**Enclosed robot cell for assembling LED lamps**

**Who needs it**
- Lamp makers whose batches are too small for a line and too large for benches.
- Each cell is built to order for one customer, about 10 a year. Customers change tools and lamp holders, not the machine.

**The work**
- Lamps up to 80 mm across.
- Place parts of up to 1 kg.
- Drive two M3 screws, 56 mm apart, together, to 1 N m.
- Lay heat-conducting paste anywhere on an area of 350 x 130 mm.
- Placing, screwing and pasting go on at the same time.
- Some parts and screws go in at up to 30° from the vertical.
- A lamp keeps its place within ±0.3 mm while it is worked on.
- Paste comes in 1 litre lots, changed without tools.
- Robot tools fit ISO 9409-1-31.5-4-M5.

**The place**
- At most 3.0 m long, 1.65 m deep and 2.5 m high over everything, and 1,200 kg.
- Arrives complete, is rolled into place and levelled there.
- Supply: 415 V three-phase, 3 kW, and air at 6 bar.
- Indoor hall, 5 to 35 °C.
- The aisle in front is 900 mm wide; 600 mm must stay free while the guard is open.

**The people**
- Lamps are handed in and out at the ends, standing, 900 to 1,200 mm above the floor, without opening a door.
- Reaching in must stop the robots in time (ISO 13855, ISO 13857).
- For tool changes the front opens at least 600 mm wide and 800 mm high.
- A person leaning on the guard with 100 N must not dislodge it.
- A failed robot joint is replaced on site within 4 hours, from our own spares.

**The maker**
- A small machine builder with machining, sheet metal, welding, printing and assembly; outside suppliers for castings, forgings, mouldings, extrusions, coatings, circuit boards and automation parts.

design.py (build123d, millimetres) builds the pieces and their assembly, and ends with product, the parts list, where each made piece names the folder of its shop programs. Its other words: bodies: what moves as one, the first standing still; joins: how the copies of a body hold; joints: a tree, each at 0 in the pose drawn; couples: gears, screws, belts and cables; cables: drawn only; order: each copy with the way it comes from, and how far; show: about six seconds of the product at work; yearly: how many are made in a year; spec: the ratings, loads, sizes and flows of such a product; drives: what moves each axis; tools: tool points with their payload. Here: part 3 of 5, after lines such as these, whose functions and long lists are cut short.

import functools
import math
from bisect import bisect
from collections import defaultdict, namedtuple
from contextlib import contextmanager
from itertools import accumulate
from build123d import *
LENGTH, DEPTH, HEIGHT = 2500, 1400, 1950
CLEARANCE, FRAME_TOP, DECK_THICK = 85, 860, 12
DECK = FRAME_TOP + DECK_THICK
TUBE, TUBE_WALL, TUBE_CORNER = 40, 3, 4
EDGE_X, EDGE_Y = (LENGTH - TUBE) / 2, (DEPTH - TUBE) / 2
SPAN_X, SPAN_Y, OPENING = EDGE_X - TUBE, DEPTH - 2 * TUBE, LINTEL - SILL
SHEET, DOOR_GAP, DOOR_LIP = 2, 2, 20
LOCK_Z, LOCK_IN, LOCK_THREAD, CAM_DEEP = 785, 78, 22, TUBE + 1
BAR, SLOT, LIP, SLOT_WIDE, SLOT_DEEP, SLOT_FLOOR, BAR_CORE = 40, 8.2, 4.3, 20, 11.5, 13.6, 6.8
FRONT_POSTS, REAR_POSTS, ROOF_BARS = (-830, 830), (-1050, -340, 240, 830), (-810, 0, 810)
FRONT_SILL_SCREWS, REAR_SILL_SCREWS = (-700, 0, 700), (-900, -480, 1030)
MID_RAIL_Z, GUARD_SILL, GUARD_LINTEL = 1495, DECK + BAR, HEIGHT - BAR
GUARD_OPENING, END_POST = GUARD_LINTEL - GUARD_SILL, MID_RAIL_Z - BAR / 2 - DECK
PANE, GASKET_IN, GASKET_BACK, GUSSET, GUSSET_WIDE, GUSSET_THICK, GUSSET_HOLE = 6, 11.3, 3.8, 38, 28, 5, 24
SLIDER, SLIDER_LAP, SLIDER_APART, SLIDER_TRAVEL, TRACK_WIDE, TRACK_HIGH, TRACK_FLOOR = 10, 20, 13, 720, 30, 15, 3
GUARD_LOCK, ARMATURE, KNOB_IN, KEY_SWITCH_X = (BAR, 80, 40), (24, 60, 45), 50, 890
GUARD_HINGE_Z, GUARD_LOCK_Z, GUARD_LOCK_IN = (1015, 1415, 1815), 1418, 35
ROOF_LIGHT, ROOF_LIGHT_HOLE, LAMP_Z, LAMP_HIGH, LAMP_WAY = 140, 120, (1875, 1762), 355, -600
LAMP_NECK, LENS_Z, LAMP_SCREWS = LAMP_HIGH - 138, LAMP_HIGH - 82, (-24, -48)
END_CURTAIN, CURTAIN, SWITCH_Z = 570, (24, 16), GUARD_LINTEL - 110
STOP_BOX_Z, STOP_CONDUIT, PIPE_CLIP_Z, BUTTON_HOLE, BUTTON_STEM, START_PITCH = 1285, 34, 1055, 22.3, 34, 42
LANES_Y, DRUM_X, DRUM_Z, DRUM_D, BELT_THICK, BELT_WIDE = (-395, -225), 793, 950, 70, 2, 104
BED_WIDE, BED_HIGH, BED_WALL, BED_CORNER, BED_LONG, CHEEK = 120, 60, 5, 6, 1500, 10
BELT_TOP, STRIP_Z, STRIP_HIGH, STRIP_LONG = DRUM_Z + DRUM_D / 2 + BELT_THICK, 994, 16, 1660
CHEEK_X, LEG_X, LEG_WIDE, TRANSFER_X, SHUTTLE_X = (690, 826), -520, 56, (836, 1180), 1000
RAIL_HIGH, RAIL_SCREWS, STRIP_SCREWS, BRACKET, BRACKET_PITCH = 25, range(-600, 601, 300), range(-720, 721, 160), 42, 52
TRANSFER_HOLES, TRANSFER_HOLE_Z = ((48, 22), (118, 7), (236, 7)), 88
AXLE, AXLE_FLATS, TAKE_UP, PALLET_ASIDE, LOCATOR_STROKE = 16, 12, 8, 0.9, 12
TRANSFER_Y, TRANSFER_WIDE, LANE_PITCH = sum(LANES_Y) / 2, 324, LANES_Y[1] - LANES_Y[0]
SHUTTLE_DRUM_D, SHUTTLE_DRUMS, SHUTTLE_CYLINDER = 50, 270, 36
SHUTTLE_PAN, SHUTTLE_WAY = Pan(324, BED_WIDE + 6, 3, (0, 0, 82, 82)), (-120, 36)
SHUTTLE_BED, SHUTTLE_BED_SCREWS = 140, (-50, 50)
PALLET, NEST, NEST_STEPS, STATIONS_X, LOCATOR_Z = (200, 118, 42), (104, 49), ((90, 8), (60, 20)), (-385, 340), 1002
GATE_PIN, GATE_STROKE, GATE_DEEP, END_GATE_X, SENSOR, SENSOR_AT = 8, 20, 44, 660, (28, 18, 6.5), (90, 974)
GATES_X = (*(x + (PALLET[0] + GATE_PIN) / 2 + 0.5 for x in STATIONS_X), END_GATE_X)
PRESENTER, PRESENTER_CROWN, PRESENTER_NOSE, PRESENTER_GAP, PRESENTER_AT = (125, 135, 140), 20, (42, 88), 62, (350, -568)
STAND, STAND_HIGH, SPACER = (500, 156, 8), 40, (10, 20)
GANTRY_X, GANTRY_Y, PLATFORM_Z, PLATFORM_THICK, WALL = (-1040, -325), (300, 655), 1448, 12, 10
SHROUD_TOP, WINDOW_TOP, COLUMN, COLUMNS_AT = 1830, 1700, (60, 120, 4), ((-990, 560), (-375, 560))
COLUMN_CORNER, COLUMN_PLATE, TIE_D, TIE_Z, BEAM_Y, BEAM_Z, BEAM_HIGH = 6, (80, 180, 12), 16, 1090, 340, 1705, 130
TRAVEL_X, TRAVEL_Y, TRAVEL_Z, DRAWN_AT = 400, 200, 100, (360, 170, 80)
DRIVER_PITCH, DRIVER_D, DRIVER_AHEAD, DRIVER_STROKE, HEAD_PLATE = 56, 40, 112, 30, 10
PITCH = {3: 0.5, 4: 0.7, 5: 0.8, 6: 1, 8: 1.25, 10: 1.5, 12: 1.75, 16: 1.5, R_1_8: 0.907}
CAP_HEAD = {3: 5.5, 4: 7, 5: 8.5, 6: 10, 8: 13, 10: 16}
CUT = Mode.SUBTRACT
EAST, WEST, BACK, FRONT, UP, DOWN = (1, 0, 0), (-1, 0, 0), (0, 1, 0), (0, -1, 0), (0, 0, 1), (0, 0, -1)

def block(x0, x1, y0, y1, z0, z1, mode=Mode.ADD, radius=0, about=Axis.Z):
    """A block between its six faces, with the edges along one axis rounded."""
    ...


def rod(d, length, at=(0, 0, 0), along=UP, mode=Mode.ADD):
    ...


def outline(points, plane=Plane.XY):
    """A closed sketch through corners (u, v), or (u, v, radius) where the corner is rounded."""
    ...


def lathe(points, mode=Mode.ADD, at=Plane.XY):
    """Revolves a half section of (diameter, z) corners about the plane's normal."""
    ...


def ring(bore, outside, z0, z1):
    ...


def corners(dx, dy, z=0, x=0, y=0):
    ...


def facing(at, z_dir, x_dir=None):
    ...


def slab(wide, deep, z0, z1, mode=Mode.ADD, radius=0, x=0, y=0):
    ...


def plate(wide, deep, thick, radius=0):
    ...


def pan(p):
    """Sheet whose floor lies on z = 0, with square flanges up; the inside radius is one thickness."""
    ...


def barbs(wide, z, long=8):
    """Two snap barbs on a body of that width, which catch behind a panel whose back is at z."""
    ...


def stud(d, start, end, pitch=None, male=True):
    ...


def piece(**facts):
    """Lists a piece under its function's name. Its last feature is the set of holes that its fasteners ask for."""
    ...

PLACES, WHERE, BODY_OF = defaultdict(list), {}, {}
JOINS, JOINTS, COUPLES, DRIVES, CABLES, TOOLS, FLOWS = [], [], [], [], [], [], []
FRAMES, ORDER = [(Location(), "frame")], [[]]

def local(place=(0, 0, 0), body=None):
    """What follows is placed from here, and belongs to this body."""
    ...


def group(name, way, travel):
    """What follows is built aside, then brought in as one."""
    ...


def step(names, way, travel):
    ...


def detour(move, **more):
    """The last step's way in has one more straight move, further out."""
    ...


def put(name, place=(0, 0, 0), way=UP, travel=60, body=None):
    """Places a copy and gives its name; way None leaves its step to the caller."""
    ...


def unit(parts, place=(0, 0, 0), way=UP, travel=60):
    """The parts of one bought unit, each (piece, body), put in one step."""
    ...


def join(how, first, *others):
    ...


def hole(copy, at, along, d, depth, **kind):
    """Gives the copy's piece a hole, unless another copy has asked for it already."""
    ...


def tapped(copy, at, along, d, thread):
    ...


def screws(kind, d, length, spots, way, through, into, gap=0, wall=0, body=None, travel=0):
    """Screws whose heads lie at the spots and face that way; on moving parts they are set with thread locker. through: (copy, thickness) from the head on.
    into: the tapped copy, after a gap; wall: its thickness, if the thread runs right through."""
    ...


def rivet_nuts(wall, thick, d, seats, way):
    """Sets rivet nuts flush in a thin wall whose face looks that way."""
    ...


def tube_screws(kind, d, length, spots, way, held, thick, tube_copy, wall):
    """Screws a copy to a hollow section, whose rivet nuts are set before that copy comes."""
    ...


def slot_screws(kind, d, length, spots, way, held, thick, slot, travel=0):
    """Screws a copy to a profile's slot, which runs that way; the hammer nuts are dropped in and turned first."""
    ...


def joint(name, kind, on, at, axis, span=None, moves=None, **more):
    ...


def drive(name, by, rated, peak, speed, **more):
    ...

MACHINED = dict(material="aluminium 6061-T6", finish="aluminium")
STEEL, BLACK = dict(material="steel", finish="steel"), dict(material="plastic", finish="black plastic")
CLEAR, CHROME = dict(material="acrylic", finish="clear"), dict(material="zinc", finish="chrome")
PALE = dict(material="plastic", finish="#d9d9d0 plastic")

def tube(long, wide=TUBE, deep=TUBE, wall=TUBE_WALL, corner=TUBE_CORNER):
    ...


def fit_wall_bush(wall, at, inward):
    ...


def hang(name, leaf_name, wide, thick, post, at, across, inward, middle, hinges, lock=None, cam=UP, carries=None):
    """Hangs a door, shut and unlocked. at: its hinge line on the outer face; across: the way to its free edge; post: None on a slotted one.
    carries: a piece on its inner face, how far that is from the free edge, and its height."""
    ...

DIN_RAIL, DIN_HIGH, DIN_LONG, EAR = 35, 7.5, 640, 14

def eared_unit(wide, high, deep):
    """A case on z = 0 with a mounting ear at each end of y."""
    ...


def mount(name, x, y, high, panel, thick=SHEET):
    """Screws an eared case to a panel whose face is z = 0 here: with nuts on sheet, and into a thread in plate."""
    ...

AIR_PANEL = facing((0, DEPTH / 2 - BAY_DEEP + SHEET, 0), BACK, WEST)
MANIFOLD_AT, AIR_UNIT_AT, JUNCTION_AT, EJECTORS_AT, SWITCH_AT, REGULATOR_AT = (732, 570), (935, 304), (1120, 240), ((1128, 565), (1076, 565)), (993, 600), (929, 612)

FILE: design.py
@piece(bought="valve manifold 24 V, 16 stations, G1/4 inlet", grams=2200, **PALE)
def make_valve_manifold():
    with BuildPart() as part:
        add(eared_unit(70, 330, 30))
        slab(112, 22, 0, 62, y=-154)
        slab(100, 22, 0, 62, y=112)
        slab(60, 42, 0, 55, y=144)
        for k in range(16):
            slab(96, 12, 8, 58, y=-134 + 15.2 * k)
    return part.part


@piece(bought="vacuum ejector with valve and filter 24 V", grams=260, **PALE)
def make_ejector():
    with BuildPart() as part:
        add(eared_unit(34, 180, 22))
        rod(28, 80, (0, -20, 33), BACK)
        for y in (-72, -42, 76):
            slab(30, 22, 22, 52, y=y)
    return part.part


@piece(bought="dump valve 3/2, 24 V, with pressure switch", grams=190, material="plastic", finish="#1f3a7a plastic")
def make_dump_valve():
    with BuildPart() as part:
        slab(40, 50, 0, 42, radius=3)
        rod(16, 80, (0, -10, 26), FRONT)
        rod(12, 44, (-22, -72, 26), EAST)
    return part.part


@piece(bought="precision regulator G1/8 with gauge", grams=200, material="aluminium", finish="aluminium")
def make_regulator():
    with BuildPart() as part:
        slab(40, 44, 0, 44, radius=3)
        rod(40, 16, (0, 0, 44))
        rod(26, 34, (0, -22, 29), FRONT)
    return part.part


@piece(bought="air preparation unit G1/4: shut-off valve, filter-regulator, two branch ports, soft-start and dump valve 24 V", grams=900, **PALE)
def make_air_unit():
    with BuildPart() as part:
        rod(18, 230, (-115, 0, 30), EAST)
        for x in (-52, 0, 62):
            slab(46, 52, 0, 56, radius=5, x=x)
        rod(30, 22, (62, -26, 30), FRONT)
    return part.part


@piece(bought="shut-off knob, lockable", grams=25, material="plastic", finish="#b3262a plastic", threads=stud(8, (0, 0, 0), (0, 0, -8)))
def make_shut_off_knob():
    with BuildPart() as part:
        lathe([(0, -8), (8, -8), (8, 0), (46, 0), (46, 22, 3), (0, 22)])
    return part.part


@piece(bought="filter bowl with guard", grams=70, material="plastic", finish="#4d5553 plastic", threads=stud(12, (0, 0, 0), (0, 0, -10)))
def make_filter_bowl():
    with BuildPart() as part:
        lathe([(0, -10), (12, -10), (12, 0), (38, 0), (34, 92, 10), (12, 100), (12, 118), (0, 118)])
    return part.part


@piece(bought="junction box 110 x 90, IP65", grams=240, material="plastic", finish="#c9c2a8 plastic")
def make_junction_box():
    with BuildPart() as part:
        add(eared_unit(112, 90, 60))
        for x in (-26, 26):
            rod(22, 24, (x, -45, 32), FRONT)
    return part.part


def air_bay(frame):
    with local(AIR_PANEL):
        for name, (x, z), high in (("Valve manifold", MANIFOLD_AT, 330), ("Junction box", JUNCTION_AT, 90), ("Ejector", EJECTORS_AT[0], 180), ("Ejector", EJECTORS_AT[1], 180)):
            mount(name, -x, z, high, frame.liner)
        for name, (x, z) in (("Dump valve", SWITCH_AT), ("Regulator", REGULATOR_AT)):
            copy = put(name, (-x, z, 0), travel=100)
            screws("Button", 5, 12, [(-x + dx, z, -SHEET) for dx in (-11, 11)], DOWN, [(frame.liner, SHEET)], copy)
        with local((-AIR_UNIT_AT[0], AIR_UNIT_AT[1], 0)):
            air = put("Air unit", travel=100)
            screws("Button", 5, 12, [(x, 0, -SHEET) for x in (-52, 62)], DOWN, [(frame.liner, SHEET)], air)
            for name, at, way, d in (("Shut off knob", (-52, 26, 30), BACK, 8), ("Filter bowl", (0, -26, 30), FRONT, 12)):
                put(name, facing(at, way), way, 12)
                tapped(air, at, -Vector(way), d, d + 2)


# ---------------------------------------------------------------- guard: slot profile and panes
PROFILE = dict(material="aluminium 6063-T6", finish="aluminium")
SIDE_BAY, END_BAY = EDGE_X - FRONT_POSTS[1] - BAR, EDGE_Y - BAR
UPPER_BAY = GUARD_LINTEL - MID_RAIL_Z - BAR / 2
ROOF_Z, LIGHTS_X = HEIGHT - (BAR + PANE) / 2, [(a + b) / 2 for a, b in zip((-EDGE_X, *ROOF_BARS), (*ROOF_BARS, EDGE_X))]
REAR_BAYS = [b - a - BAR for a, b in zip((-EDGE_X, *REAR_POSTS), (*REAR_POSTS, EDGE_X))]


def bar(long):
    """Profile 40 x 40 with four slots of 8 and a core for M8."""
    edge, neck = BAR / 2, BAR / 2 - LIP
    half = [(SLOT_FLOOR / 2, edge - SLOT_DEEP), (SLOT_WIDE / 2, neck - 3.2), (SLOT_WIDE / 2, neck), (SLOT / 2, neck), (SLOT / 2, edge - 1), (SLOT / 2 + 1, edge)]
    with BuildPart() as part:
        with BuildSketch():
            Polygon(*[(a * u, b * v) for a, b, pair in ((1, 1, 1), (-1, 1, -1), (-1, -1, 1), (1, -1, -1)) for u, v in ((edge, edge - 1.5), (edge - 1.5, edge))[::pair]], align=None)
            with PolarLocations(0, 4):
                Polygon(*half, *[(-u, v) for u, v in half[::-1]], align=None, mode=CUT)
            with GridLocations(30, 30, 2, 2):
                Rectangle(5.5, 5.5, mode=CUT)
            Circle(BAR_CORE / 2, mode=CUT)
        extrude(amount=long)
    return part.part


@piece(**PROFILE)
def make_corner_post():
    return bar(HEIGHT - DECK)


@piece(**PROFILE)
def make_mirrored_post():
    return bar(HEIGHT - DECK)


@piece(**PROFILE)
def make_front_sill():
    return bar(LENGTH - 2 * BAR)


@piece(**PROFILE)
def make_front_head():
    return bar(LENGTH - 2 * BAR)


@piece(**PROFILE)
def make_rear_sill():
    return bar(LENGTH - 2 * BAR)


@piece(**PROFILE)
def make_rear_head():
    return bar(LENGTH - 2 * BAR)


@piece(**PROFILE)
def make_guard_post():
    return bar(GUARD_OPENING)


@piece(**PROFILE)
def make_roof_bar():
    return bar(SPAN_Y)


@piece(**PROFILE)
def make_end_head():
    return bar(SPAN_Y)


@piece(**PROFILE)
def make_mid_rail():
    return bar(SPAN_Y)


@piece(**PROFILE)
def make_end_post():
    return bar(END_POST)


# An opening in the guard; notched: the corners at which its pane clears a gusset or a post.
Opening = namedtuple("Opening", "wide high notched notch sill screw_head", defaults=((), GUSSET + 6, True, False))
TOP_CORNERS = ((-1, 1), (1, 1))
FRONT_OPENING = Opening(SIDE_BAY, GUARD_OPENING, (*TOP_CORNERS, (-1, -1), (1, -1)))
REAR_LEFT, REAR_MIDDLE, REAR_RIGHT = Opening(REAR_BAYS[0], GUARD_OPENING), Opening(REAR_BAYS[2], GUARD_OPENING), Opening(REAR_BAYS[3], GUARD_OPENING, TOP_CORNERS)
UPPER_END, LOWER_END = Opening(SPAN_Y, UPPER_BAY, TOP_CORNERS, screw_head=True), Opening(END_BAY, END_POST, sill=False)
ROOF, ROOF_END = Opening(ROOF_BARS[2] - BAR, SPAN_Y), Opening(EDGE_X - ROOF_BARS[2] - BAR, SPAN_Y, ((1, -1), (1, 1)), 2)
GLAZING = dict(material="PC", finish="clear")
GASKET = dict(bought="clear self-gripping edge gasket for a 6 mm pane in slot 8, cut to length", material="silicone", finish="clear")


def filling(o, inset, z0, z1):
    """What fills an opening and its slots, less an inset all round."""
    x, y, notch = o.wide / 2 + GASKET_IN - inset, o.high / 2 - inset, o.notch + BAR + 2 * inset
    with BuildPart() as part:
        block(-x, x, -y - GASKET_IN * o.sill, y + GASKET_IN, z0, z1)
        for a, b in o.notched:
            slab(notch, notch, z0, z1, CUT, 2 + inset, a * (o.wide + BAR - o.notch) / 2, b * (o.high + BAR - o.notch) / 2)
        if o.screw_head:
            slab(20 + 2 * inset, BAR + 2 * inset, z0, z1, CUT, 2 + inset, y=-(o.high + BAR) / 2)
    return part.part


def pane(o):
    return filling(o, GASKET_BACK, 0, PANE)


def gasket(o):
    """As squeezed by the slot's lips. Its soft back takes up the pane's growth, 2.6 mm on the longest over 30 K."""
    z0, z1 = (PANE - SLOT) / 2, (PANE + SLOT) / 2
    with BuildPart() as part:
        add(filling(o, 0, z0, z1))
        add(filling(o, GASKET_IN, z0, z1), mode=CUT)
        add(pane(o), mode=CUT)
    return part.part


@piece(**GLAZING)
def make_front_pane():
    return pane(FRONT_OPENING)


@piece(**GASKET)
def make_front_gasket():
    return gasket(FRONT_OPENING)


@piece(**GLAZING)
def make_rear_pane_left():
    return pane(REAR_LEFT)


@piece(**GASKET)
def make_rear_gasket_left():
    return gasket(REAR_LEFT)


@piece(**GLAZING)
def make_rear_pane_middle():
    return pane(REAR_MIDDLE)


@piece(**GASKET)
def make_rear_gasket_middle():
    return gasket(REAR_MIDDLE)


@piece(**GLAZING)
def make_rear_pane_right():
    return pane(REAR_RIGHT)


@piece(**GASKET)
def make_rear_gasket_right():
    return gasket(REAR_RIGHT)


@piece(**GLAZING)
def make_upper_end_pane():
    return pane(UPPER_END)


@piece(**GASKET)
def make_upper_end_gasket():
    return gasket(UPPER_END)


@piece(**GLAZING)
def make_lower_end_pane():
    return pane(LOWER_END)


@piece(**GASKET)
def make_lower_end_gasket():
    return gasket(LOWER_END)


@piece(**GLAZING)
def make_roof_pane():
    return pane(ROOF)


@piece(**GASKET)
def make_roof_gasket():
    return gasket(ROOF)


@piece(**GLAZING)
def make_roof_end_pane():
    return pane(ROOF_END)


@piece(**GASKET)
def make_roof_end_gasket():
    return gasket(ROOF_END)


@piece(material="PC", finish="#b9c6c3 plastic")
def make_upper_end_blank():
    return pane(UPPER_END)


@piece(**GLAZING)
def make_gantry_door():
    return plate(REAR_BAYS[1] - 2 * DOOR_GAP, GUARD_OPENING - 2 * DOOR_GAP, PANE, 2)


@piece(**GLAZING)
def make_station_door():
    return plate(REAR_BAYS[4] - 2 * DOOR_GAP, GUARD_OPENING - 2 * DOOR_GAP, PANE, 2)


JAMB, SLIDERS = FRONT_POSTS[1] - BAR / 2, {-1: "left slider", 1: "right slider"}


@piece(**GLAZING)
def make_sliding_door():
    """It shuts toward +x, where its top corner clears a gusset."""
    high = GUARD_OPENING - 2 * TRACK_FLOOR - DOOR_GAP
    with BuildPart() as part:
        extrude(outline([(-SLIDER_LAP, 0, 2), (JAMB, 0, 2), (JAMB, high - GUSSET - 2), (JAMB - GUSSET - 2, high), (-SLIDER_LAP, high, 2)]), SLIDER, dir=UP)
    return part.part


def track(long, stops):
    """Lies along y under z = 0, with a barbed foot for the slot; stops: each groove ends where its door is open."""
    with BuildPart() as part:
        slab(TRACK_WIDE, long, -TRACK_HIGH, 0)
        for side in (-1, 1):
            end = SLIDER_LAP + SLIDER_TRAVEL if stops else long
            block((side * SLIDER_APART - SLIDER) / 2 - 0.4, (side * SLIDER_APART + SLIDER) / 2 + 0.4, *sorted((side * long, -side * end)), -TRACK_HIGH, -TRACK_FLOOR, CUT)
        slab(SLOT - 0.2, long, 0, LIP + 4)
        barbs(SLOT - 0.2, LIP + 0.05, long)
        for y in FRONT_SILL_SCREWS if stops else ():
            slab(TRACK_WIDE, 20, 0, SLOT_DEEP, CUT, y=y)
    return part.part


@piece(bought="clip-in double sliding door track for slot 8, with end stops, cut to length", material="PVC", finish="#c3c8c8 plastic")
def make_bottom_track():
    return track(2 * JAMB, True)


@piece(bought="clip-in double sliding door guide for slot 8, cut to length", material="PVC", finish="#c3c8c8 plastic")
def make_top_track():
    return track(2 * (JAMB - GUSSET - 2), False)


# ---------------------------------------------------------------- guard: fittings
@piece(bought="corner gusset 38 x 28 for slot 8", grams=32, material="aluminium", finish="#9aa0a0 paint")
def make_gusset():
    with BuildPart() as part:
        extrude(outline([(0, 0), (GUSSET, 0), (GUSSET, GUSSET_THICK), (GUSSET_THICK, GUSSET), (0, GUSSET)]), GUSSET_WIDE / 2, both=True)
        block(GUSSET_THICK, GUSSET, GUSSET_THICK, GUSSET, 3 - GUSSET_WIDE / 2, GUSSET_WIDE / 2 - 3, CUT)
    return part.part


def hammer_nut(d):
    with BuildPart() as part:
        rod(14, 4, along=DOWN)
        slab(SLOT - 0.4, 20, -4, 0, Mode.INTERSECT)
        rod(d, 4, along=DOWN, mode=CUT)
    return part.part


@piece(bought="hammer nut M5 for slot 8", threads=stud(5, (0, 0, 0), (0, 0, -4), male=False), **STEEL)
def make_hammer_nut_m5():
    return hammer_nut(5)


@piece(bought="LED downlight 24 V 9 W with spring clips", grams=160, material="plastic", finish="#fffdf2 plastic")
def make_roof_light():
    with BuildPart() as part:
        lathe([(0, -5), (ROOF_LIGHT - 8, -5), (ROOF_LIGHT, 0), (ROOF_LIGHT_HOLE - 0.4, 0), (ROOF_LIGHT_HOLE - 0.4, 14), (0, 14)])
        barbs(ROOF_LIGHT_HOLE - 0.4, PANE + 0.05)
    return part.part


SIGNAL_LAMP = "signal lamp 24 V 3 W, on a pole with folding foot"


@piece(bought=SIGNAL_LAMP, grams=210, material="aluminium", finish="#cfd3d1 paint")
def make_lamp_pole():
    """Its foot lies on x = 0, and the pole stands along z."""
    with BuildPart() as part:
        block(0, 5, -17, 17, LAMP_SCREWS[1] - 9, 18, radius=6, about=Axis.X)
        block(5, 38, -10, 10, -12, 12)
        rod(32, 26, (38, -13, 0), BACK)
        lathe([(0, 10), (26, 10), (26, 40), (18, 44), (18, LAMP_NECK), (26, LAMP_NECK + 6), (26, LAMP_NECK + 22), (56, LAMP_NECK + 34), (56, LENS_Z), (0, LENS_Z)],
              at=Plane((38, 0, 0)))
    return part.part


@piece(bought=SIGNAL_LAMP, grams=70, material="plastic", finish="#f3efd6 plastic")
def make_lamp_lens():
    with BuildPart() as part:
        lathe([(0, LENS_Z), (54, LENS_Z), (54, LAMP_HIGH - 16), (56, LAMP_HIGH - 16), (56, LAMP_HIGH, 4), (0, LAMP_HIGH)], at=Plane((38, 0, 0)))
    return part.part


@piece(bought="guard-locking safety switch 24 V 6 W, magnetic, holds 500 N, two channels", grams=480, material="aluminium", finish="aluminium")
def make_guard_lock():
    return eared_unit(*GUARD_LOCK)


@piece(bought="coded armature for the guard-locking switch", grams=180, material="aluminium", finish="aluminium")
def make_lock_armature():
    return plate(*ARMATURE, 2)


@piece(bought="pull knob 32 with a bush M6", grams=25, **CHROME)
def make_pull_knob():
    with BuildPart() as part:
        lathe([(0, 0), (16, 0), (16, 14, 2), (32, 20, 2), (32, 28, 4), (0, 28)])
    return part.part


@piece(bought="key switch M22, 24 V", grams=70, threads=stud(LOCK_THREAD, (0, 0, 0), (0, 0, 18), 1.5), **CHROME)
def make_key_switch():
    with BuildPart() as part:
        lathe([(0, -12), (24, -12), (26, -6), (30, -6), (36, -2), (36, 0), (LOCK_THREAD, 0), (LOCK_THREAD, 18), (18, 18), (18, BUTTON_STEM), (0, BUTTON_STEM)])
        block(-2, 2, -11, 11, -30, -11, radius=3, about=Axis.X)
    return part.part


@piece(bought="stand-off clip for conduit 11", grams=14, **BLACK)
def make_pipe_clip():
    with BuildPart() as part:
        add(eared_unit(22, 16, STOP_CONDUIT + 10))
        rod(11.2, 16, (0, -8, STOP_CONDUIT), BACK, CUT)
    return part.part


@piece(bought="safety light curtain receiver 24 V, 14 mm resolution, 570 high", grams=430, material="aluminium", finish="aluminium")
def make_end_receiver():
    return eared_unit(CURTAIN[0], END_CURTAIN, CURTAIN[1])


@piece(bought="safety light curtain emitter 24 V, 570 high, on an offset bracket", grams=620, material="aluminium", finish="aluminium")
def make_end_emitter():
    """It stands toward +x of its slot, in line with the receiver on the end post's inner face."""
    with BuildPart() as part:
        for side in (-1, 1):
            slab(50, 2 * EAR, 0, 3, x=15, y=side * END_CURTAIN / 2)
        slab(CURTAIN[1], END_CURTAIN, 0, CURTAIN[0], radius=2, x=(BAR + CURTAIN[1]) / 2)
    return part.part


@piece(bought="coded actuator for the door safety switch", grams=14, material="plastic", finish="#b3262a plastic")
def make_switch_actuator():
    return plate(16, 40, 16, 2)


@piece(bought="door stop for slot 8", grams=12, **BLACK)
def make_guard_stop():
    return eared_unit(BAR - 2 * PANE, 20, 12)


@piece(bought="door safety switch 24 V, two channels", grams=45, material="plastic", finish="#b3262a plastic")
def make_door_switch():
    return eared_unit(26, 40, 14)


@piece(bought="button box for one 22 mm device, IP65", grams=150, **BLACK)
def make_stop_box():
    with BuildPart() as part:
        add(eared_unit(68, 68, 50))
        slab(60, 60, 4, 50 - SHEET, CUT)
    return part.part


@piece(bought="sloped button box for two 22 mm devices, IP65, on a foot for slot 8", grams=420, material="aluminium", finish="#aeb4b1 paint")
def make_start_box():
    """Its back lies on z = 0."""
    with BuildPart() as part:
        slab(30, 84, 0, 7, y=22)
        slab(SLOT - 0.4, 40, -2, 0, y=20)
        block(-10, 10, -12, 8, 3, 30)
        add(Solid.make_box(88, 56, 56).moved(START_FACE * Pos(-44, -28, 0)))
        add(Solid.make_box(82, 50, 50).moved(START_FACE * Pos(-41, -25, SHEET)), mode=CUT)
    return part.part


START_FACE = Location((0, 22, 72), (120, 0, 0))


def push_button(head, high):
    """A 22 mm device, whose head stands toward -z from a panel on z = 0."""
    with BuildPart() as part:
        stem = [(head, -high, 3), (head, 9 - high), (20, 12 - high), (20, -7)] if head > 30 else [(head - 6, -high), (head - 6, -7)]
        lathe([(0, -high), *stem, (29, -7), (29, 0), (22, 0), (22, BUTTON_STEM), (0, BUTTON_STEM)])
        barbs(22, SHEET + 0.05, 4)
    return part.part


def coloured(colour):
    return dict(material="plastic", finish=f"{colour} plastic")


@piece(bought="emergency stop button 22 mm, two NC contacts 24 V", grams=45, **coloured("#b3161c"))
def make_stop_button():
    return push_button(40, 34)


@piece(bought="emergency stop legend plate 60", **coloured("#e6c619"))
def make_stop_legend():
    with BuildPart() as part:
        slab(60, 60, -1, 0, radius=4)
        rod(29.2, 1, along=DOWN, mode=CUT)
    return part.part


@piece(bought="push button 22 mm, green, 24 V", grams=25, **coloured("#12a07c"))
def make_green_button():
    return push_button(29, 10)


@piece(bought="push button 22 mm, red, 24 V", grams=25, **coloured("#b3263f"))
def make_red_button():
    return push_button(29, 10)


@piece(bought="push button 22 mm, yellow, 24 V", grams=25, **coloured("#c5d235"))
def make_yellow_button():
    return push_button(29, 10)


@piece(bought="push button 22 mm, black, 24 V", grams=25, **BLACK)
def make_black_button():
    return push_button(29, 10)

def fit_button(name, panel, place, legend=False):
    """Snaps a device into a panel whose face is z = 0 of the place, from -z."""
    with local(place):
        hole(panel, (0, 0, 0), UP, BUTTON_HOLE, SHEET)
        if legend:
            join("glue", put("Stop legend", way=DOWN, travel=10), panel)
        join("snap", put(name, way=DOWN, travel=40), panel)


def butt(through, into, at, way):
    """An M8 screw from the far slot of one bar into the core of another, which ends at "at" and runs that way."""
    at, way = Vector(at), Vector(way)
    hole(through, at - way * BAR, way, CAP_HEAD[8] + 0.5, LIP + 1)
    screws("Cap", 8, 45, [at - way * (BAR - SLOT_DEEP)], -way, [(through, BAR - SLOT_DEEP)], into)


def gusset(at, first, second, deck=None, aside=None):
    """A gusset in the corner between two bars that run those two ways from it; with a deck, that takes the first one's place."""
    normal = Vector(first).cross(Vector(second))
    with local(facing(at, normal, first)):
        copy = put("Gusset", way=UP if normal.dot(Vector(at)) > 0 else DOWN, travel=BAR)
        for spot, way, slot, into in (((GUSSET_HOLE, GUSSET_THICK, 0), BACK, EAST, deck), ((GUSSET_THICK, GUSSET_HOLE, 0), EAST, BACK, None)):
            if into:
                screws("Button", 5, 14, [spot], way, [(copy, GUSSET_THICK)], into, wall=DECK_THICK, travel=GUSSET - 4)
            else:
                slot_screws("Button", 5, 14, [spot], way, copy, GUSSET_THICK, slot, GUSSET - 4)
            if aside:
                detour((0, BAR, 0), aside=aside)


def on_slot(name, place, high):
    """Screws an eared case to a slot that runs along y of the place."""
    with local(place):
        copy = put(name, travel=30)
        slot_screws("Button", 5, 12, [(0, side * (high + EAR) / 2 + side, 3) for side in (-1, 1)], UP, copy, 3, BACK, 36)
    return copy


def edged(name):
    """A pane with its gasket pressed on round its edge."""
    copy, seal = put(name), put(name.replace("pane", "gasket").replace("blank", "gasket"), way=None)
    ORDER[-1].append({"put": [seal], "in_place": "wound"})
    return copy


def glaze(name, place, travel):
    with group(f"{name} {len(PLACES[name]) + 1}", UP, travel), local(place):
        return edged(name)


def sliding_doors():
    """The left door runs in the outer groove, the right one in the inner. The head shuts both in."""
    for s, name in SLIDERS.items():
        y, armature_x = s * SLIDER_APART / 2 - EDGE_Y, s * (JAMB - ARMATURE[0] / 2)
        outside, inside = y - SLIDER / 2, y + SLIDER / 2
        with group(name, UP, 60), local(body=name):
            door = put("Sliding door", facing((0, y + s * SLIDER / 2, GUARD_SILL + TRACK_FLOOR), (0, -s, 0), (s, 0, 0)))
            armature = put("Lock armature", facing((armature_x, inside, GUARD_LOCK_Z), BACK, WEST), BACK, 10)
            screws("Button", 5, 20, [(armature_x, outside, GUARD_LOCK_Z + dz) for dz in (-20, 20)], FRONT, [(door, SLIDER)], armature)
            knob = put("Pull knob", across(s * (JAMB - KNOB_IN), outside, GUARD_LOCK_Z), FRONT, 10)
            screws("Button", 6, 20, [(s * (JAMB - KNOB_IN), inside, GUARD_LOCK_Z)], BACK, [(door, SLIDER)], knob)
        joint(name, "slide", "frame", (s * JAMB / 2, y, GUARD_SILL + TRACK_HIGH / 2), (-s, 0, 0), (0, SLIDER_TRAVEL))


def footing(side, y, posts_x):
    """The sill of one long side with its posts. Gives the sill, and the posts by their x."""
    sill = put(f"{side} sill", facing((BAR / 2 - EDGE_X, y, DECK + BAR / 2), EAST, UP))
    posts = {x: put("Guard post", (x, y, GUARD_SILL)) for x in posts_x}
    for x, post in posts.items():
        butt(sill, post, (x, y, GUARD_SILL), UP)
    return sill, posts


def wall(side, y, sill, posts, panes):
    """Completes one long side of the guard. Gives its sill, head and corner posts."""
    middle, inner = (GUARD_SILL + GUARD_LINTEL) / 2, EDGE_X - BAR / 2
    for name, x in panes:
        s = math.copysign(1, x)
        glaze(name, facing((x, y + s * PANE / 2, middle), (0, -s, 0), (s, 0, 0)), GUARD_OPENING + 20)
    if side == "Front":
        join("snap", put("Bottom track", facing((0, y, GUARD_SILL), DOWN, BACK), travel=20), sill)
        sliding_doors()
    with group(f"{side} head", UP, 60):
        head = put(f"{side} head", facing((-inner, y, HEIGHT - BAR / 2), EAST, UP))
        if side == "Front":
            join("snap", put("Top track", facing((0, y, GUARD_LINTEL), UP, BACK), DOWN, 20), head)
    for x, post in posts.items():
        butt(head, post, (x, y, GUARD_LINTEL), DOWN)
    corner = {}
    for s in (-1, 1):
        corner[s] = put("Corner post" if s * y > 0 else "Mirrored post", Location((s * EDGE_X, y, DECK), (0, 0, 180 if y > 0 else 0)), (s, 0, 0))
        butt(corner[s], sill, (s * inner, y, DECK + BAR / 2), (-s, 0, 0))
        butt(corner[s], head, (s * inner, y, HEIGHT - BAR / 2), (-s, 0, 0))
    return sill, head, corner


def screw_down(sill, y, spots, deck):
    for x in spots:
        hole(sill, (x, y, GUARD_SILL), DOWN, CAP_HEAD[8] + 0.5, LIP + 1)
    screws("Cap", 8, 40, [(x, y, GUARD_SILL - SLOT_DEEP) for x in spots], UP, [(sill, BAR - SLOT_DEEP)], deck, wall=DECK_THICK, travel=60)


def front_wall(deck):
    """Built in place, since the door track covers the sill's screws. Each door is slid open for the screws of the gusset over it."""
    bay = (EDGE_X + FRONT_POSTS[1]) / 2
    with group("front footing", UP, 40):
        sill, posts = footing("Front", -EDGE_Y, FRONT_POSTS)
    screw_down(sill, -EDGE_Y, FRONT_SILL_SCREWS, deck)
    front = wall("Front", -EDGE_Y, sill, posts, [("Front pane", -bay), ("Front pane", bay)])
    for s, name in SLIDERS.items():
        gusset((s * JAMB, -EDGE_Y, GUARD_LINTEL), (-s, 0, 0), DOWN, aside={copy: [-s * 100, 0, 0] for copy, on in BODY_OF.items() if on == name})
        on_slot("Guard lock", facing((s * FRONT_POSTS[1], -SPAN_Y / 2, GUARD_LOCK_Z), BACK, WEST), GUARD_LOCK[1])
    return front


def guard(deck):
    front, inner = front_wall(deck), SPAN_Y / 2
    rails = {}
    for s in (-1, 1):
        x, mid = s * EDGE_X, MID_RAIL_Z
        post = put("End post", (x, 0, DECK))
        gusset((x, -BAR / 2, DECK), FRONT, UP, deck)
        on_slot("End emitter", facing((x, -inner, DECK + END_POST / 2), BACK, (-s, 0, 0)), END_CURTAIN)
        on_slot("End receiver", facing((s * (EDGE_X - BAR / 2), 0, DECK + END_POST / 2), (-s, 0, 0), BACK), END_CURTAIN)
        glaze("Lower end pane", facing((x - PANE / 2, EDGE_Y / 2, DECK + END_POST / 2), EAST, BACK), END_POST)
        rails[s] = put("Mid rail", facing((x, -inner, mid), BACK, UP))
        butt(rails[s], post, (x, 0, mid - BAR / 2), DOWN)
        butt(front[2][s], rails[s], (x, -inner, mid), BACK)
        upper = glaze("Upper end pane" if s > 0 else "Upper end blank", facing((x - PANE / 2, 0, GUARD_LINTEL - UPPER_BAY / 2), EAST, BACK), UPPER_BAY + 60)
        hole(upper, (x - PANE / 2, LAMP_WAY, LAMP_Z[s > 0]), EAST, 8, PANE)
        put("End head", facing((x, -inner, HEIGHT - BAR / 2), BACK, UP))
        gusset((x, -inner, GUARD_LINTEL), BACK, DOWN)
        gusset((x, -BAR / 2, mid - BAR / 2), FRONT, DOWN)
    bars = [put("Roof bar", facing((x, -inner, HEIGHT - BAR / 2), BACK, UP)) for x in ROOF_BARS]
    for x, roof_bar in zip(ROOF_BARS, bars):
        butt(front[1], roof_bar, (x, -inner, HEIGHT - BAR / 2), BACK)
    for k, x in enumerate(LIGHTS_X):
        with group(f"roof pane {k + 1}", BACK, SPAN_Y + 40), local(Location((x, 0, ROOF_Z), (0, 0, 180 * (x < 0)))):
            roof = edged("Roof pane" if abs(x) < ROOF_BARS[2] else "Roof end pane")
            hole(roof, (0, 0, 0), UP, ROOF_LIGHT_HOLE, PANE)
            join("snap", put("Roof light", way=DOWN, travel=20), roof)
    centres = [(a + b) / 2 for a, b in zip((-EDGE_X, *REAR_POSTS), (*REAR_POSTS, EDGE_X))]
    with group("rear guard", BACK, 80):
        rear = wall("Rear", EDGE_Y, *footing("Rear", EDGE_Y, REAR_POSTS), [("Rear pane left", centres[0]), ("Rear pane middle", centres[2]), ("Rear pane right", centres[3])])
    screw_down(rear[0], EDGE_Y, REAR_SILL_SCREWS, deck)
    for x, roof_bar in zip(ROOF_BARS, bars):
        butt(rear[1], roof_bar, (x, inner, HEIGHT - BAR / 2), FRONT)
    for s in (-1, 1):
        butt(rear[2][s], rails[s], (s * EDGE_X, inner, MID_RAIL_Z), FRONT)
        gusset((s * EDGE_X, inner, GUARD_LINTEL), FRONT, DOWN)
        post_x = s * FRONT_POSTS[1]
        for x, way in ((s * (EDGE_X - BAR / 2), -s), (post_x + s * BAR / 2, s)):
            gusset((x, -EDGE_Y, GUARD_SILL), (way, 0, 0), UP)
            gusset((x, -EDGE_Y, GUARD_LINTEL), (way, 0, 0), DOWN)
        gusset((centres[3] + s * REAR_BAYS[3] / 2, EDGE_Y, GUARD_LINTEL), (-s, 0, 0), DOWN)
        with local(facing((s * KEY_SWITCH_X, -EDGE_Y - PANE / 2, GUARD_LOCK_Z), BACK, WEST)):
            hole(f"Front pane-{(s + 3) // 2}", (0, 0, 0), UP, LOCK_THREAD + 0.5, PANE)
            put("Key switch", way=DOWN, travel=40)
            put("Lock nut", (0, 0, PANE), travel=35)
        with local(Location((s * LENGTH / 2, -EDGE_Y, LAMP_Z[s > 0]), (0, 0, 90 - 90 * s))):
            pole, _ = unit([("Lamp pole", None), ("Lamp lens", None)], way=EAST, travel=30)
            slot_screws("Button", 5, 14, [(5, 0, z) for z in LAMP_SCREWS], EAST, pole, 5, UP)
    box = on_slot("Stop box", facing((LENGTH / 2, 0, STOP_BOX_Z), EAST, BACK), 68)
    fit_button("Stop button", box, facing((LENGTH / 2 + 50, 0, STOP_BOX_Z), WEST, BACK), True)
    on_slot("Pipe clip", facing((LENGTH / 2, 0, PIPE_CLIP_Z), EAST, BACK), 16)
    for y in (-EDGE_Y, EDGE_Y):
        with local(facing((-LENGTH / 2, y, DECK + 8), WEST, FRONT)):
            box = put("Start box", travel=30)
            slot_screws("Button", 5, 16, [(0, 54, 7)], UP, box, 7, BACK)
            for name, x in (("Stop button", START_PITCH / 2), ("Green button", -START_PITCH / 2)):
                fit_button(name, box, START_FACE * Pos(x, 0, 0))
    edge, middle, lock = (BAR + DOOR_GAP) / 2, (GUARD_SILL + GUARD_LINTEL) / 2, (GUARD_LOCK_IN, GUARD_LOCK_Z)
    for name, k, hinge_x in (("gantry door", 1, REAR_POSTS[1]), ("station door", 4, EDGE_X)):
        jamb = hinge_x - BAR / 2 - REAR_BAYS[k]
        on_slot("Door switch", facing((jamb, EDGE_Y, SWITCH_Z), EAST, BACK), 40)
        for z, way in ((GUARD_SILL, UP), (GUARD_LINTEL, DOWN)):
            on_slot("Guard stop", facing((jamb + 70, EDGE_Y, z), way, BACK), 20)
        hang(name, name.capitalize(), REAR_BAYS[k] - 2 * DOOR_GAP, PANE, None, (hinge_x - edge, DEPTH / 2), WEST, FRONT, middle, GUARD_HINGE_Z, lock, EAST, ("Switch actuator", 23, SWITCH_Z))


# ---------------------------------------------------------------- conveyor
GREEN, BLUE = dict(material="HDPE", finish="#1fae8e plastic"), dict(material="acetal (POM)", finish="#1f62a8 plastic")
DARK_STEEL, PALE_PLATE = dict(material="mild steel S235", finish="blackened steel"), dict(material="aluminium 6061-T6", finish="aluminium")
RUN_MOTOR, RUN_IDLER = "drum motor 70 x 112, 24 V 60 W, gearbox 30:1", "idler drum 70 x 112 on sealed ball bearings"
SHUTTLE_MOTOR, SHUTTLE_IDLER = "drum motor 50 x 112, 24 V 25 W, gearbox 20:1", "idler drum 50 x 112 on sealed ball bearings"
TRANSFER_CYLINDER, LOCATOR = "guided rodless air cylinder 16 x 170 with end sensors", "locating air cylinder 12 x 15, spring return, with pallet sensor"
STOP_GATE = "stopper air cylinder 16 x 20, spring-extended, with pallet sensor"
DRUM_LONG, LEG_HIGH, TRANSFER_LONG = 112, STRIP_Z - DECK, TRANSFER_X[1] - TRANSFER_X[0] - CHEEK


@piece(**PROFILE)
def make_conveyor_bed():
    return tube(BED_LONG, BED_HIGH, BED_WIDE, BED_WALL, BED_CORNER)


@piece(**DARK_STEEL)
def make_cheek():
    """Carries a drum's axle by its flats in a slot, along which the belt is tensioned."""
    (x0, x1), low = CHEEK_X, DRUM_Z - DECK - 40
    with BuildPart() as part:
        extrude(outline([(x0, 0), (x0 + 70, 0), (x0 + 70, low, 10), (x1, low, 25), (x1, LEG_HIGH, 25), (x0, LEG_HIGH)]), CHEEK, dir=UP)
        with BuildSketch():
            with Locations((DRUM_X, DRUM_Z - DECK)):
                SlotOverall(AXLE + 2 * TAKE_UP, AXLE_FLATS + 0.4)
        extrude(amount=CHEEK, mode=CUT)
    return part.part


@piece(**DARK_STEEL)
def make_conveyor_leg():
    with BuildPart() as part:
        block(-LEG_WIDE / 2, LEG_WIDE / 2, 0, LEG_HIGH - RAIL_HIGH, 0, CHEEK)
    return part.part


@piece(**DARK_STEEL)
def make_guide_rail():
    """Carries a guide strip from cheek to cheek."""
    return plate(RAIL_HIGH, CHEEK, 2 * CHEEK_X[0] - 2)


@piece(**DARK_STEEL)
def make_rail_bracket():
    return plate(BRACKET, BRACKET, CHEEK, 3)


@piece(material="mild steel S235", finish="zinc steel")
def make_axle_cover():
    return ring(8, 56, 0, 4)


@piece(**GREEN)
def make_guide_strip():
    return plate(STRIP_HIGH, CHEEK, STRIP_LONG)


@piece(**GREEN)
def make_transfer_strip():
    return plate(STRIP_HIGH, STRIP_HIGH, TRANSFER_LONG - 6)


@piece(**GREEN)
def make_end_strip():
    return plate(STRIP_HIGH, STRIP_HIGH, TRANSFER_WIDE)


def axle(long):
    with BuildPart() as part:
        lathe([(0, -long / 2), (AXLE, -long / 2), (AXLE, -50), (30, -50), (30, 50), (AXLE, 50), (AXLE, long / 2), (0, long / 2)])
        if long > BED_WIDE:
            for a in (-1, 1):
                for b in (-1, 1):
                    slab(AXLE, AXLE, *sorted((a * (BED_WIDE / 2 - 0.2), a * long / 2)), CUT, y=b * (AXLE_FLATS + AXLE) / 2)
    return part.part


def drum(d):
    with BuildPart() as part:
        end = DRUM_LONG / 2
        lathe([(AXLE + 0.1, -end), (d, -end), (d, end), (AXLE + 0.1, end), (AXLE + 0.1, 50.1), (d - 8, 50.1), (d - 8, -50.1), (AXLE + 0.1, -50.1)])
    return part.part


def belt(d, centres):
    with BuildPart() as part:
        with BuildSketch():
            SlotCenterToCenter(centres, d + 2 * BELT_THICK)
            SlotCenterToCenter(centres, d, mode=CUT)
        extrude(amount=BELT_WIDE / 2, both=True)
    return part.part


@piece(bought=RUN_MOTOR, grams=700, **STEEL)
def make_run_motor():
    return axle(BED_WIDE + 2 * CHEEK - 1)


@piece(bought=RUN_MOTOR, grams=800, **STEEL)
def make_run_drum():
    return drum(DRUM_D)


@piece(bought=RUN_IDLER, grams=350, **STEEL)
def make_run_axle():
    return axle(BED_WIDE + 2 * CHEEK - 1)


@piece(bought=RUN_IDLER, grams=420, **STEEL)
def make_run_idler():
    return drum(DRUM_D)


@piece(bought=SHUTTLE_MOTOR, grams=520, **STEEL)
def make_shuttle_motor():
    return axle(BED_WIDE)


@piece(bought=SHUTTLE_MOTOR, grams=450, **STEEL)
def make_shuttle_drum():
    return drum(SHUTTLE_DRUM_D)


@piece(bought=SHUTTLE_IDLER, grams=300, **STEEL)
def make_shuttle_axle():
    return axle(BED_WIDE)


@piece(bought=SHUTTLE_IDLER, grams=260, **STEEL)
def make_shuttle_idler():
    return drum(SHUTTLE_DRUM_D)


@piece(bought="endless antistatic flat belt 104 x 3392", material="rubber", finish="black rubber")
def make_run_belt():
    return belt(DRUM_D, 2 * DRUM_X)


@piece(bought="endless elastic flat belt 104 x 677, fitted with 3% stretch", material="rubber", finish="black rubber")
def make_shuttle_belt():
    return belt(SHUTTLE_DRUM_D, SHUTTLE_DRUMS)


@piece(material="aluminium 5052-H32", finish="aluminium")
def make_shuttle_pan():
    return pan(SHUTTLE_PAN)


@piece(**PROFILE)
def make_shuttle_bed():
    """Carries the belt's upper strand, and the pallet on it, between the drums."""
    return tube(SHUTTLE_BED, SHUTTLE_DRUM_D, BED_WIDE)


@piece(**PALE_PLATE)
def make_transfer_side():
    with BuildPart() as part:
        block(0, TRANSFER_LONG, 0, LEG_HIGH, 0, CHEEK)
        with BuildSketch():
            with Locations((TRANSFER_LONG - 42, TRANSFER_HOLE_Z)):
                SlotOverall(56, 10)
        extrude(amount=CHEEK, mode=CUT)
    return part.part


@piece(**PALE_PLATE)
def make_transfer_end():
    return plate(TRANSFER_WIDE, LEG_HIGH, CHEEK)


@piece(bought=TRANSFER_CYLINDER, grams=750, material="aluminium", finish="aluminium")
def make_transfer_cylinder():
    with BuildPart() as part:
        slab(56, 296, 0, 10)
        slab(44, 232, 10, 24)
        for y in (-120, 120):
            slab(56, 9.9, 10, 30, y=y)
    return part.part


@piece(bought=TRANSFER_CYLINDER, grams=220, material="aluminium", finish="aluminium")
def make_transfer_table():
    with BuildPart() as part:
        slab(100, 60, 12, SHUTTLE_CYLINDER)
        slab(44.2, 60, 12, 24.1, CUT)
    return part.part


def side_cylinder(pin, deep):
    """Its back lies on z = 0, against the bed and under the guide rail; its pin is on the z axis."""
    under_rail = STRIP_Z - RAIL_HIGH - LOCATOR_Z - 0.5
    with BuildPart() as part:
        block(-22, 22, -64, under_rail, 0, 28)
        block(-14, 14, under_rail - 4, 12, CHEEK + 0.5, deep)
        rod(pin + 0.1, deep - 2, mode=CUT)
    return part.part


@piece(bought=STOP_GATE, grams=170, material="aluminium", finish="#17191a paint")
def make_stop_gate():
    return side_cylinder(GATE_PIN, GATE_DEEP)


@piece(bought=STOP_GATE, grams=16, **STEEL)
def make_gate_pin():
    with BuildPart() as part:
        lathe([(0, 1), (GATE_PIN - 1, 1), (GATE_PIN, 1.5), (GATE_PIN, GATE_DEEP - 2), (0, GATE_DEEP - 2)])
    return part.part


@piece(bought="flat photoelectric pallet sensor 24 V", grams=8, **BLACK)
def make_pallet_sensor():
    return plate(*SENSOR, 1)


@piece(bought=LOCATOR, grams=140, material="aluminium", finish="#17191a paint")
def make_locator():
    return side_cylinder(6, 36)


@piece(bought=LOCATOR, grams=5, **STEEL)
def make_locator_pin():
    with BuildPart() as part:
        lathe([(0, 1), (4, 1), (6, 3), (6, 34), (0, 34)])
    return part.part


@piece(**BLUE)
def make_pallet():
    with BuildPart() as part:
        slab(PALLET[0], PALLET[1], 0, PALLET[2], radius=8)
        rod(*NEST)
        for d, deep in NEST_STEPS:
            rod(d, deep, (0, 0, NEST[1]), DOWN, CUT)
    return part.part


def across(x, y, z):
    """A place whose z points to the front, and whose y points up."""
    return facing((x, y, z), FRONT, EAST)


def from_below(copy, spots, deck):
    screws("Cap", 6, 25, [(x, y, FRAME_TOP) for x, y in spots], DOWN, [(deck, DECK_THICK)], copy, travel=TUBE + 26)


def belt_drive(name, on, half, z, motor, idler, belt_copy, rated, speed):
    joint(name, "hinge", on, (half, 0, z), BACK)
    joint(f"{name} idler", "hinge", on, (-half, 0, z), BACK)
    drive(name, motor, rated, 2 * rated, speed)
    COUPLES.append({"follows": f"{name} idler", "drive": name, "between": [idler[1], motor[1]], "belt": belt_copy})


def run(name, deck):
    """One run along x, pulled from its +x end. Gives its bed and front strip."""
    half, stands, rails, rail_z = BED_WIDE / 2, [], {}, STRIP_Z - RAIL_HIGH

    def side(s):
        out, y, outside, cheeks = (0, s, 0), s * (half + CHEEK / 2), s * (half + CHEEK), {}
        for end in (-1, 1):
            cheeks[end] = put("Cheek", facing((0, y + end * CHEEK / 2, DECK), (0, -end, 0), (end, 0, 0)), out)
            tube_screws("Button", 6, 20, [(end * x, outside, DRUM_Z + 5) for x in (CHEEK_X[0] + 14, CHEEK_X[0] + 46)], out, cheeks[end], CHEEK, bed, BED_WALL)
            stands.append((cheeks[end], end * (CHEEK_X[0] + 30), y))
        leg = put("Conveyor leg", across(LEG_X, y + CHEEK / 2, DECK), out)
        tube_screws("Button", 6, 20, [(LEG_X, outside, DRUM_Z + 5)], out, leg, CHEEK, bed, BED_WALL)
        stands.append((leg, LEG_X + 19, y))
        for x in (-BRACKET_PITCH / 2, BRACKET_PITCH / 2) if s < 0 else ():
            bracket = put("Rail bracket", across(x, -half, rail_z - BRACKET / 2), out)
            tube_screws("Button", 6, 20, [(x + dx, outside, rail_z - BRACKET / 2) for dx in (-10, 10)], out, bracket, CHEEK, bed, BED_WALL)
        rails[s] = put("Guide rail", facing((1 - CHEEK_X[0], y, rail_z + RAIL_HIGH / 2), EAST, UP), out)
        tube_screws("Button", 5, 20, [(x, outside, rail_z + 6) for x in RAIL_SCREWS], out, rails[s], CHEEK, bed, BED_WALL)
        return cheeks

    with group(name, UP, 150):
        bed = put("Conveyor bed", facing((-BED_LONG / 2, 0, DRUM_Z + (DRUM_D - BED_HIGH) / 2), EAST, UP))
        cheeks = {1: side(1)}
        motor = unit([("Run motor", "frame"), ("Run drum", name)], across(DRUM_X, 0, DRUM_Z), FRONT, 20)
        idler = unit([("Run axle", "frame"), ("Run idler", f"{name} idler")], across(-DRUM_X, 0, DRUM_Z), FRONT, 20)
        belt_copy = put("Run belt", across(0, 0, DRUM_Z), FRONT, 130)
        cheeks[-1], strips = side(-1), {}
        for s in (-1, 1):
            out, y = (0, s, 0), s * (half + CHEEK / 2)
            for end, shaft in ((1, motor[0]), (-1, idler[0])):
                screws("Cap", 4, 40, [(end * CHEEK_X[1], y, DRUM_Z)], (end, 0, 0), [(cheeks[s][end], CHEEK_X[1] - DRUM_X - AXLE / 2 - TAKE_UP)], shaft, gap=TAKE_UP, wall=AXLE)
                cover = put("Axle cover", facing((end * DRUM_X, s * (half + CHEEK), DRUM_Z), out, UP), out, 10)
                screws("Button", 5, 12, [(end * DRUM_X, s * (half + CHEEK + 4), DRUM_Z + dz) for dz in (-19, 19)], out, [(cover, 4)], None)
                for dz in (-19, 19):  # tapped right through, so that one cheek serves both sides
                    tapped(cheeks[s][end], (end * DRUM_X, y - end * CHEEK / 2, DRUM_Z + dz), (0, end, 0), 5, CHEEK + 2 * PITCH[5])
            strips[s] = put("Guide strip", facing((-STRIP_LONG / 2, y, STRIP_Z + STRIP_HIGH / 2), EAST, UP))
            for x in STRIP_SCREWS:
                screws("Sunk", 4, 25, [(x, y, STRIP_Z + STRIP_HIGH)], UP, [(strips[s], STRIP_HIGH)], rails[s] if abs(x) < CHEEK_X[0] else cheeks[s][math.copysign(1, x)])
    for copy, x, y in stands:
        from_below(copy, [(x, y)], deck)
    belt_drive(name, "frame", DRUM_X, DRUM_Z, motor, idler, belt_copy, 6, 270)
    return bed, strips[-1]


def transfer(name, lane, deck):
    """A shuttle with a belt of its own, which takes a pallet across from one run to the other. lane: the side at which it stands."""
    z, x0, x1 = BELT_TOP - BELT_THICK - SHUTTLE_DRUM_D / 2, *TRANSFER_X
    with local((SHUTTLE_X, 0, DECK)):
        cylinder = put("Transfer cylinder", way=None)
        table = put("Transfer table", (0, lane * LANE_PITCH / 2, 0), None, body=name)
        step([cylinder, table], UP, 40)
        screws("Cap", 6, 20, [(0, y, 10) for y in (-138, 138)], UP, [(cylinder, 10)], deck, wall=DECK_THICK)
        joint(name, "slide", "frame", (0, 0, 20), (0, -lane, 0), (0, LANE_PITCH))
        drive(name, (cylinder, table), 100, 120, 200)
    with local((SHUTTLE_X, lane * LANE_PITCH / 2, 0), name):
        carrier = put("Shuttle pan", (0, 0, DECK + SHUTTLE_CYLINDER))
        screws("Button", 6, 12, [(x, 0, DECK + SHUTTLE_CYLINDER + 3) for x in (-36, 36)], UP, [(carrier, 3)], table)
        fit_wall_bush(carrier, (*SHUTTLE_WAY, DECK + SHUTTLE_CYLINDER), UP)
        # The sensor looks up past the belt's edge, and stops the belt when the pallet is wholly on it.
        sensor = put("Pallet sensor", across(SENSOR_AT[0], BED_WIDE / 2, SENSOR_AT[1]), FRONT, 10)
        screws("Cap", 3, 8, [(SENSOR_AT[0] + dx, SHUTTLE_PAN.high / 2, SENSOR_AT[1]) for dx in (-9, 9)], BACK, [(carrier, 3)], sensor, wall=SENSOR[2])
        with group(f"{name} drums", UP, 80):
            belt_copy = put("Shuttle belt", across(0, 0, z))
            motor = unit([("Shuttle motor", name), ("Shuttle drum", f"{name} belt")], across(SHUTTLE_DRUMS / 2, 0, z), FRONT, 130)
            idler = unit([("Shuttle axle", name), ("Shuttle idler", f"{name} belt idler")], across(-SHUTTLE_DRUMS / 2, 0, z), FRONT, 130)
            with group(f"{name} bed", FRONT, 130):
                bed = put("Shuttle bed", facing((-SHUTTLE_BED / 2, 0, z), EAST, UP))
                for s in (-1, 1):
                    rivet_nuts(bed, TUBE_WALL, 4, [(x, s * BED_WIDE / 2, z) for x in SHUTTLE_BED_SCREWS], (0, s, 0))
        for s in (-1, 1):
            for x, shaft in ((SHUTTLE_DRUMS / 2, motor[0]), (-SHUTTLE_DRUMS / 2, idler[0])):
                screws("Button", 6, 12, [(x, s * SHUTTLE_PAN.high / 2, z)], (0, s, 0), [(carrier, 3)], shaft)
            screws("Button", 4, 16, [(x, s * SHUTTLE_PAN.high / 2, z) for x in SHUTTLE_BED_SCREWS], (0, s, 0), [(carrier, 3)], None)
        belt_drive(f"{name} belt", name, SHUTTLE_DRUMS / 2, z, motor, idler, belt_copy, 2, 370)
    for s in (-1, 1):
        y = s * (TRANSFER_WIDE - CHEEK) / 2
        side = put("Transfer side", across(x0, y + CHEEK / 2, DECK))
        from_below(side, [(x0 + 60, y), (x1 - 70, y)], deck)
        for dx, d in TRANSFER_HOLES:
            hole(side, (x0 + dx, y - CHEEK / 2, DECK + TRANSFER_HOLE_Z), BACK, d, CHEEK)
        strip = put("Transfer strip", facing((x0, y - s * (STRIP_HIGH - CHEEK) / 2, STRIP_Z + STRIP_HIGH / 2), EAST, UP) * Pos(0, 0, (TRANSFER_LONG - 6) / 2) * Rot(90 - 90 * s, 0, 0) * Pos(0, 0, (6 - TRANSFER_LONG) / 2))
        screws("Sunk", 4, 25, [(x0 + (TRANSFER_LONG - 6) / 2 + dx, y, STRIP_Z + STRIP_HIGH) for dx in (-120, 120)], UP, [(strip, STRIP_HIGH)], side)
    end = put("Transfer end", facing((x1 - CHEEK, 0, DECK + LEG_HIGH / 2), EAST, BACK))
    from_below(end, [(x1 - CHEEK / 2, y) for y in (-110, 110)], deck)
    strip = put("End strip", facing((x1 - STRIP_HIGH / 2, -TRANSFER_WIDE / 2, STRIP_Z + STRIP_HIGH / 2), BACK, UP))
    screws("Sunk", 4, 25, [(x1 - CHEEK / 2, y, STRIP_Z + STRIP_HIGH) for y in (-120, 120)], UP, [(strip, STRIP_HIGH)], end)
    return belt_copy


def side_pin(name, parts, x, bed, strip, pin, stroke, force):
    """A cylinder on the bed's outer side, whose pin comes through the guide strip."""
    with local(across(x, -BED_WIDE / 2, LOCATOR_Z)):
        cylinder, plunger = unit(zip(parts, ("frame", name)), travel=30)
        tube_screws("Cap", 5, 40, [(dx, -50, 28) for dx in (-14, 14)], UP, cylinder, 28, bed, BED_WALL)
        hole(strip, (0, 0, CHEEK), DOWN, pin + 1, CHEEK)
        joint(name, "slide", "frame", (0, 0, 14), DOWN, (0, stroke))
        drive(name, (cylinder, plunger), *force, 100)


def conveyor(deck):
    """A gate holds a pallet at each station and at the end of each run, and lets it go only when the next place is free."""
    gate = dict(parts=("Stop gate", "Gate pin"), pin=GATE_PIN, stroke=GATE_STROKE, force=(12, 100))
    with local(Location((0, LANES_Y[1], 0), (0, 0, 180))):
        bed, strip = run("return run", deck)
        side_pin("gate 4", x=END_GATE_X, bed=bed, strip=strip, **gate)
    with local((0, LANES_Y[0], 0)):
        bed, strip = run("front run", deck)
        for k, x in enumerate(GATES_X):
            side_pin(f"gate {k + 1}", x=x, bed=bed, strip=strip, **gate)
        pallets = []
        for k, x in enumerate(STATIONS_X):
            # The pin ends on the floor of the pallet's hole, and so presses the pallet against the far strip.
            side_pin(f"locator {k + 1}", ("Locator", "Locator pin"), x, bed, strip, 6, LOCATOR_STROKE, (55, 65))
            pallets.append(put("Pallet", (x, PALLET_ASIDE, BELT_TOP), body=f"pallet {k + 1}"))
            for s in (-1, 1):
                hole(pallets[-1], (x, PALLET_ASIDE + s * PALLET[1] / 2, LOCATOR_Z), (0, -s, 0), 6.1, LOCATOR_STROKE - 3.5, sink=10)
            joint(f"pallet {k + 1}", "slide", "frame", (x, 0, BELT_TOP), EAST, (-300, 350), lifts_off=True)
    with local((0, TRANSFER_Y, 0)):
        transfer("right transfer", -1, deck)
    with local(Location((0, TRANSFER_Y, 0), (0, 0, 180))):
        belt_copy = transfer("left transfer", 1, deck)
    join("rests", put("Pallet", (-SHUTTLE_X, LANES_Y[0], BELT_TOP), body="left transfer"), belt_copy)


# ---------------------------------------------------------------- screw presenters
@piece(**PALE_PLATE)
def make_presenter_stand():
    return plate(*STAND, 6)


@piece(**MACHINED)
def make_stand_spacer():
    return ring(*SPACER, 0, STAND_HIGH)


@piece(**BLUE)
def make_presenter_stop():
    return plate(36, 56, 20, 4)


@piece(bought="screw presenter M2 to M4, 24 V 12 W, with screw sensor", grams=2600, material="steel", finish="#8b8b78 paint")
def make_screw_presenter():
    """Hopper at -x; the rail runs over the nose to the pick point, near x = 0."""
    (long, wide, high), (nose, low) = PRESENTER, PRESENTER_NOSE
    front = -PRESENTER_GAP / 2
    with BuildPart() as part:
        side = [(front, 0), (front, low, 3), (front - nose, low), (front - nose, high, 4), (front - nose - long / 2, high + PRESENTER_CROWN, long),
                (front - nose - long, high, 4), (front - nose - long, 0)]
        extrude(outline(side, Plane.XZ), wide / 2, both=True)
        slab(long - 30, wide - 20, high - 40, high + PRESENTER_CROWN, CUT, 6, front - nose - long / 2)
        block(front - nose, front + 10, -14, 14, low, low + 8)
        block(front - nose + 2, -DRIVER_PITCH / 2 + 2, -1.6, 1.6, low + 2, low + 8, CUT)
        block(front - nose, front - nose + 18, -22, 22, low + 8, low + 34)
        for y, z, d in ((0, 70, 16), (-32, 30, 12)):
            rod(d, 5, (front - nose - long, y, z), WEST)
    return part.part


def presenters(deck):
    with local((*PRESENTER_AT, DECK)):
        feet = corners(STAND[0] - 40, STAND[1] - 32)
        spacers = [put("Stand spacer", at) for at in feet]
        with group("presenters", UP, 10), local((0, 0, STAND_HIGH)):
            stand = put("Presenter stand")
            for turn in (0, 180):
                with local(Rot(0, 0, turn)):
                    case = put("Screw presenter", (0, 0, STAND[2]))
                    screws("Button", 5, 16, [(-PRESENTER_GAP / 2 - PRESENTER_NOSE[0] - dx, 0, 0) for dx in (20, PRESENTER[0] - 20)], DOWN, [(stand, STAND[2])], case)
            for x, y, turn in ((-222, -22, 0), (222, -22, 0), (0, -58, 90)):
                with local(Location((x, y, STAND[2]), (0, 0, turn))):
                    screws("Cap", 5, 30, [(0, dy, 20) for dy in (-14, 14)], UP, [(put("Presenter stop"), 20)], stand, wall=STAND[2])
        detour((0, -60, 0))  # under the stop gate
        for at, spacer in zip(feet, spacers):
            screws("Cap", 8, 60, [at + Vector(0, 0, STAND_HIGH + STAND[2])], UP, [(stand, STAND[2])], deck, gap=STAND_HIGH, wall=DECK_THICK)


# ---------------------------------------------------------------- gantry
DARK_FRAME, DARK_PLATE = dict(material="mild steel S235", finish="#333b3c paint"), dict(material="aluminium 6061-T6", finish="#333b3c paint")
GANTRY_WIDE, GANTRY_DEEP = GANTRY_X[1] - GANTRY_X[0], GANTRY_Y[1] - GANTRY_Y[0]
COLUMN_LONG, TIE_LONG = PLATFORM_Z - DECK - 2 * COLUMN_PLATE[2], COLUMNS_AT[1][0] - COLUMNS_AT[0][0] - COLUMN[0]
MODULE_X, MODULE_Y, MODULE_Z = (f"ball screw module 76 wide, screw 16 x 10, travel {travel}, with end buffers" for travel in (TRAVEL_X, TRAVEL_Y, TRAVEL_Z))
SERVO_MOTOR, BRAKE_SERVO = "servo motor 230 V 200 W, 60 flange, absolute encoder", "servo motor 230 V 200 W, 60 flange, absolute encoder, brake 24 V"


@piece(**DARK_FRAME)
def make_gantry_column():
    return tube(COLUMN_LONG, *COLUMN, COLUMN_CORNER)


@piece(**DARK_FRAME)
def make_column_tie():
    return ring(0, TIE_D, 0, TIE_LONG)


@piece(**DARK_FRAME)
def make_column_foot():
    return plate(*COLUMN_PLATE, 5)


@piece(**DARK_FRAME)
def make_column_head():
    return plate(*COLUMN_PLATE, 5)
